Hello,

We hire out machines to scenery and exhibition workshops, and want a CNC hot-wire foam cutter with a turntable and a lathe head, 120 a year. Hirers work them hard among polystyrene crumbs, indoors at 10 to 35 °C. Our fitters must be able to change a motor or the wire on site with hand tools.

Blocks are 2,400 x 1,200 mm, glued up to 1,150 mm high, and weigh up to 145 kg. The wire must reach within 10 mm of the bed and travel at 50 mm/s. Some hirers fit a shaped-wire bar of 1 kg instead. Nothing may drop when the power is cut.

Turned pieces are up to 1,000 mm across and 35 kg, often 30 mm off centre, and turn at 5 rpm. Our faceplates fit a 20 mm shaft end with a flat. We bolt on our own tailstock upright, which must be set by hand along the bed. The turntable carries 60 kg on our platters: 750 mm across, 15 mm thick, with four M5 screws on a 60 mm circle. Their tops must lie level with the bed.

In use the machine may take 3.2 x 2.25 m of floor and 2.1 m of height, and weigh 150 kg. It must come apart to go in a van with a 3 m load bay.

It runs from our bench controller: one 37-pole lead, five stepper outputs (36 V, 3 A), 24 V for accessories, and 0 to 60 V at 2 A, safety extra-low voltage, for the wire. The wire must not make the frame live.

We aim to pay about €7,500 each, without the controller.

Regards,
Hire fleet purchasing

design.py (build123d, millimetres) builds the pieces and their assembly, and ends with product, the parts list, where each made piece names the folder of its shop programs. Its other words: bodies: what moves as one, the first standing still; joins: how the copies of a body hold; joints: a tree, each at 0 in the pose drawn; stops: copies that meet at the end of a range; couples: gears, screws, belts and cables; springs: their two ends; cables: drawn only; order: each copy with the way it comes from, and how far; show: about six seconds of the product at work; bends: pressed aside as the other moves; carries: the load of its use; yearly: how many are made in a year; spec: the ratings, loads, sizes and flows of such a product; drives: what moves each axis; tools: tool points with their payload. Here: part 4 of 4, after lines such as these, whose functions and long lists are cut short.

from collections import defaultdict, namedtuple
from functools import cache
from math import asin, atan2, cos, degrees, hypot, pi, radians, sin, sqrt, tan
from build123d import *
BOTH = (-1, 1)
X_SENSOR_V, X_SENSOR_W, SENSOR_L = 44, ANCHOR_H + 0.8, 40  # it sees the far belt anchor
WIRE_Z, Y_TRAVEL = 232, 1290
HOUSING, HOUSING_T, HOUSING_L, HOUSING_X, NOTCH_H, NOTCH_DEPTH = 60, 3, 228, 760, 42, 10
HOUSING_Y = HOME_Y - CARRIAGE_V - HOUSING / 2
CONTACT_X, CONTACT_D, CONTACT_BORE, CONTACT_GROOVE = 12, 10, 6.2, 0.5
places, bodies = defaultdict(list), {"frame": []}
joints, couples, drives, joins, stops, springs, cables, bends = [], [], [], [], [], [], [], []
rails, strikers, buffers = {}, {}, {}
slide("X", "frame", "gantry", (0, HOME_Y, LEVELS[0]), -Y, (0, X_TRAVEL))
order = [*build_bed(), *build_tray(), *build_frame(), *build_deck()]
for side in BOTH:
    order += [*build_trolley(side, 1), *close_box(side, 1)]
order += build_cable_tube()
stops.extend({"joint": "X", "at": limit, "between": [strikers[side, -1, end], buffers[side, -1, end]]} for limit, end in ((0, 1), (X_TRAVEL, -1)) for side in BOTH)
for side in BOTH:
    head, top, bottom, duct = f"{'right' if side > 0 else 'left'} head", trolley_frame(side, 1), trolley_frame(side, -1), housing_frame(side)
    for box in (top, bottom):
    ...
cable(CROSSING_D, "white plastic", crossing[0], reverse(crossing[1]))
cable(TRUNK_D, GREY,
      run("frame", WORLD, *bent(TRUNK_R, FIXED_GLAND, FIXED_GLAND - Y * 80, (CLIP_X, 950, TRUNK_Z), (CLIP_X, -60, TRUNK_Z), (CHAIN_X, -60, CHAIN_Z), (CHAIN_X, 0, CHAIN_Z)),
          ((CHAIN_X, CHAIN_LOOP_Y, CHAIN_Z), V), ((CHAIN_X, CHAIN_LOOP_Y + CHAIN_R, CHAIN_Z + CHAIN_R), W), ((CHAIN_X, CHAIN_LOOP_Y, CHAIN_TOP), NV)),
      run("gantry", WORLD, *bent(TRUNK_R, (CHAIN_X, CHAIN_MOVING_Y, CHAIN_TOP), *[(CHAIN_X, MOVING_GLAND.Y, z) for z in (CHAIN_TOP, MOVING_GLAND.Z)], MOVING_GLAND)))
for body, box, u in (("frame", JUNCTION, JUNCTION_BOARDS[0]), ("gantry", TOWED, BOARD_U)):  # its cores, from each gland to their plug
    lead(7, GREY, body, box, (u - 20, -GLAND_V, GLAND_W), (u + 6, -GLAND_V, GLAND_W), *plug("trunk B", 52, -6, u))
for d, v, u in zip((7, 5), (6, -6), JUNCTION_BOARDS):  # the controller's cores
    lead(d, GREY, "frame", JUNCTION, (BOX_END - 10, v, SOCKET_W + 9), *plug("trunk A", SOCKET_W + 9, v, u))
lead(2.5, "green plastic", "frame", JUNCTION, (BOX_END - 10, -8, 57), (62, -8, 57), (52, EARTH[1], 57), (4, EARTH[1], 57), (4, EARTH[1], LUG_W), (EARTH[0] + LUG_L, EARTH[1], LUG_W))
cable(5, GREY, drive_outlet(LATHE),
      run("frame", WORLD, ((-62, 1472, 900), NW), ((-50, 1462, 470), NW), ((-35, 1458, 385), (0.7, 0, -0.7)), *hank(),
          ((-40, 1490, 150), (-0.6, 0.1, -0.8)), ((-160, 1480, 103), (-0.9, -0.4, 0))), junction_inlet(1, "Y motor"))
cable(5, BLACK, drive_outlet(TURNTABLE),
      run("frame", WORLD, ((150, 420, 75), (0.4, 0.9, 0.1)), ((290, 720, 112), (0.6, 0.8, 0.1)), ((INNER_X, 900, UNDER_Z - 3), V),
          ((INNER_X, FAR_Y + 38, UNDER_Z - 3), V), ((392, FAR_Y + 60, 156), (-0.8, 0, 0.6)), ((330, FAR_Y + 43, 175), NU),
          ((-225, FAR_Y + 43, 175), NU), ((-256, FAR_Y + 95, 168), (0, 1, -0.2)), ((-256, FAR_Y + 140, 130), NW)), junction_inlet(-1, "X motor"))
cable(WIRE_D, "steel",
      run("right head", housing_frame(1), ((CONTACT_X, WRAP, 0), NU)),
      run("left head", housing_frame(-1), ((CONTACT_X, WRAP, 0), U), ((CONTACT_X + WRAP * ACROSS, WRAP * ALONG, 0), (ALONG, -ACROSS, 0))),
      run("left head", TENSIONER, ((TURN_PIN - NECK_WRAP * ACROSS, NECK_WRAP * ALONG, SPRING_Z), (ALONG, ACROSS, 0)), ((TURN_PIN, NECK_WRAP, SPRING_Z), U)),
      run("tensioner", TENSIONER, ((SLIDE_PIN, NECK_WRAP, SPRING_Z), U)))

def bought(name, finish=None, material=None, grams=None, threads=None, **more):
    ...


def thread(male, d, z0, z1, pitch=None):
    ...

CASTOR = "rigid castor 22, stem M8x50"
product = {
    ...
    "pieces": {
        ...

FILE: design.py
        "Terminal strip": bought("screw terminal strip, 6 poles, 6 A", "white plastic", "PA6", 9),
        "Earth washer": bought("DIN 6798 serrated lock washer M4", "zinc steel", "spring steel", 0.2),
        "Earth lug": bought("crimp ring lug M4, 1.5 mm2", "tin", "copper", 0.6),
        "Wire lug": bought("crimp ring lug M6, 0.5 mm2", "tin", "copper", 0.8),
        "Castor fork": bought(CASTOR, "blackened steel", "steel", 45, [thread(True, 8, 0, -50)]),
        "Castor wheel": bought(CASTOR, "black plastic", "PA6", 6),
        "Hood connector": bought("rectangular connector, 18 poles, 5 A, panel socket with latched hood plug", "light grey paint", "aluminium", 160),
        "Controller socket": bought("DC power inlet socket with signal poles, circular, flanged, 37 poles, 5 A, keyed", "black plastic", "PBT-GF30", 40),
        "Home sensor": bought("inductive proximity sensor M8x1, flush, NPN, normally closed, 24 V, range 2", "nickel", "brass", 12, [thread(True, 8, 0, SENSOR_L, 1)]),
    },
    "bodies": bodies,
    "joins": joins,
    "joints": joints,
    "stops": stops,
    "couples": couples,
    "bends": bends,
    "springs": springs,
    # In series or alone, a stepper gives 0.6 N m running and 0.9 holding: 75 and 110 N on its belt, 13.5 and 20 N m behind its gearbox.
    "drives": drives,
    "cables": cables,
    "order": order,
    # Each head bears the wire's pull or half of a shaped-wire bar.
    "tools": [{"on": f"Wire contact-{k}", "at": [side * (HOUSING_X + CONTACT_X), HOUSING_Y, WIRE_Z], "payload_kg": 0.5} for k, side in enumerate(BOTH, 1)],
    # A block of the densest foam that fills the work space weighs 145 kg.
    "carries": [{"on": ["Inner rail-1", "Inner rail-2", rails[-1, -1], rails[1, -1]], "newtons": 1450}],
    "show": [
        {"move": {"Y left": 700, "Y right": 700, "left fan": 1800, "right fan": 1800}, "seconds": 1},
        {"move": {"X": 900, "Y left": 1200, "Y right": 1200, "left fan": 3960, "right fan": 3960}, "seconds": 1.2},
        {"move": {"X": 1700, "Y left": 450, "Y right": 450, "turntable": 90, "left fan": 6120, "right fan": 6120}, "seconds": 1.2},
        {"move": {"X": 2400, "Y left": 900, "Y right": 900, "lathe": 180, "left fan": 8280, "right fan": 8280}, "seconds": 1.2},
        {"move": {"X": 0, "Y left": 0, "Y right": 0, "turntable": 360, "lathe": 360}, "seconds": 2},
    ],
    "spec": {"grams": 125000},
}
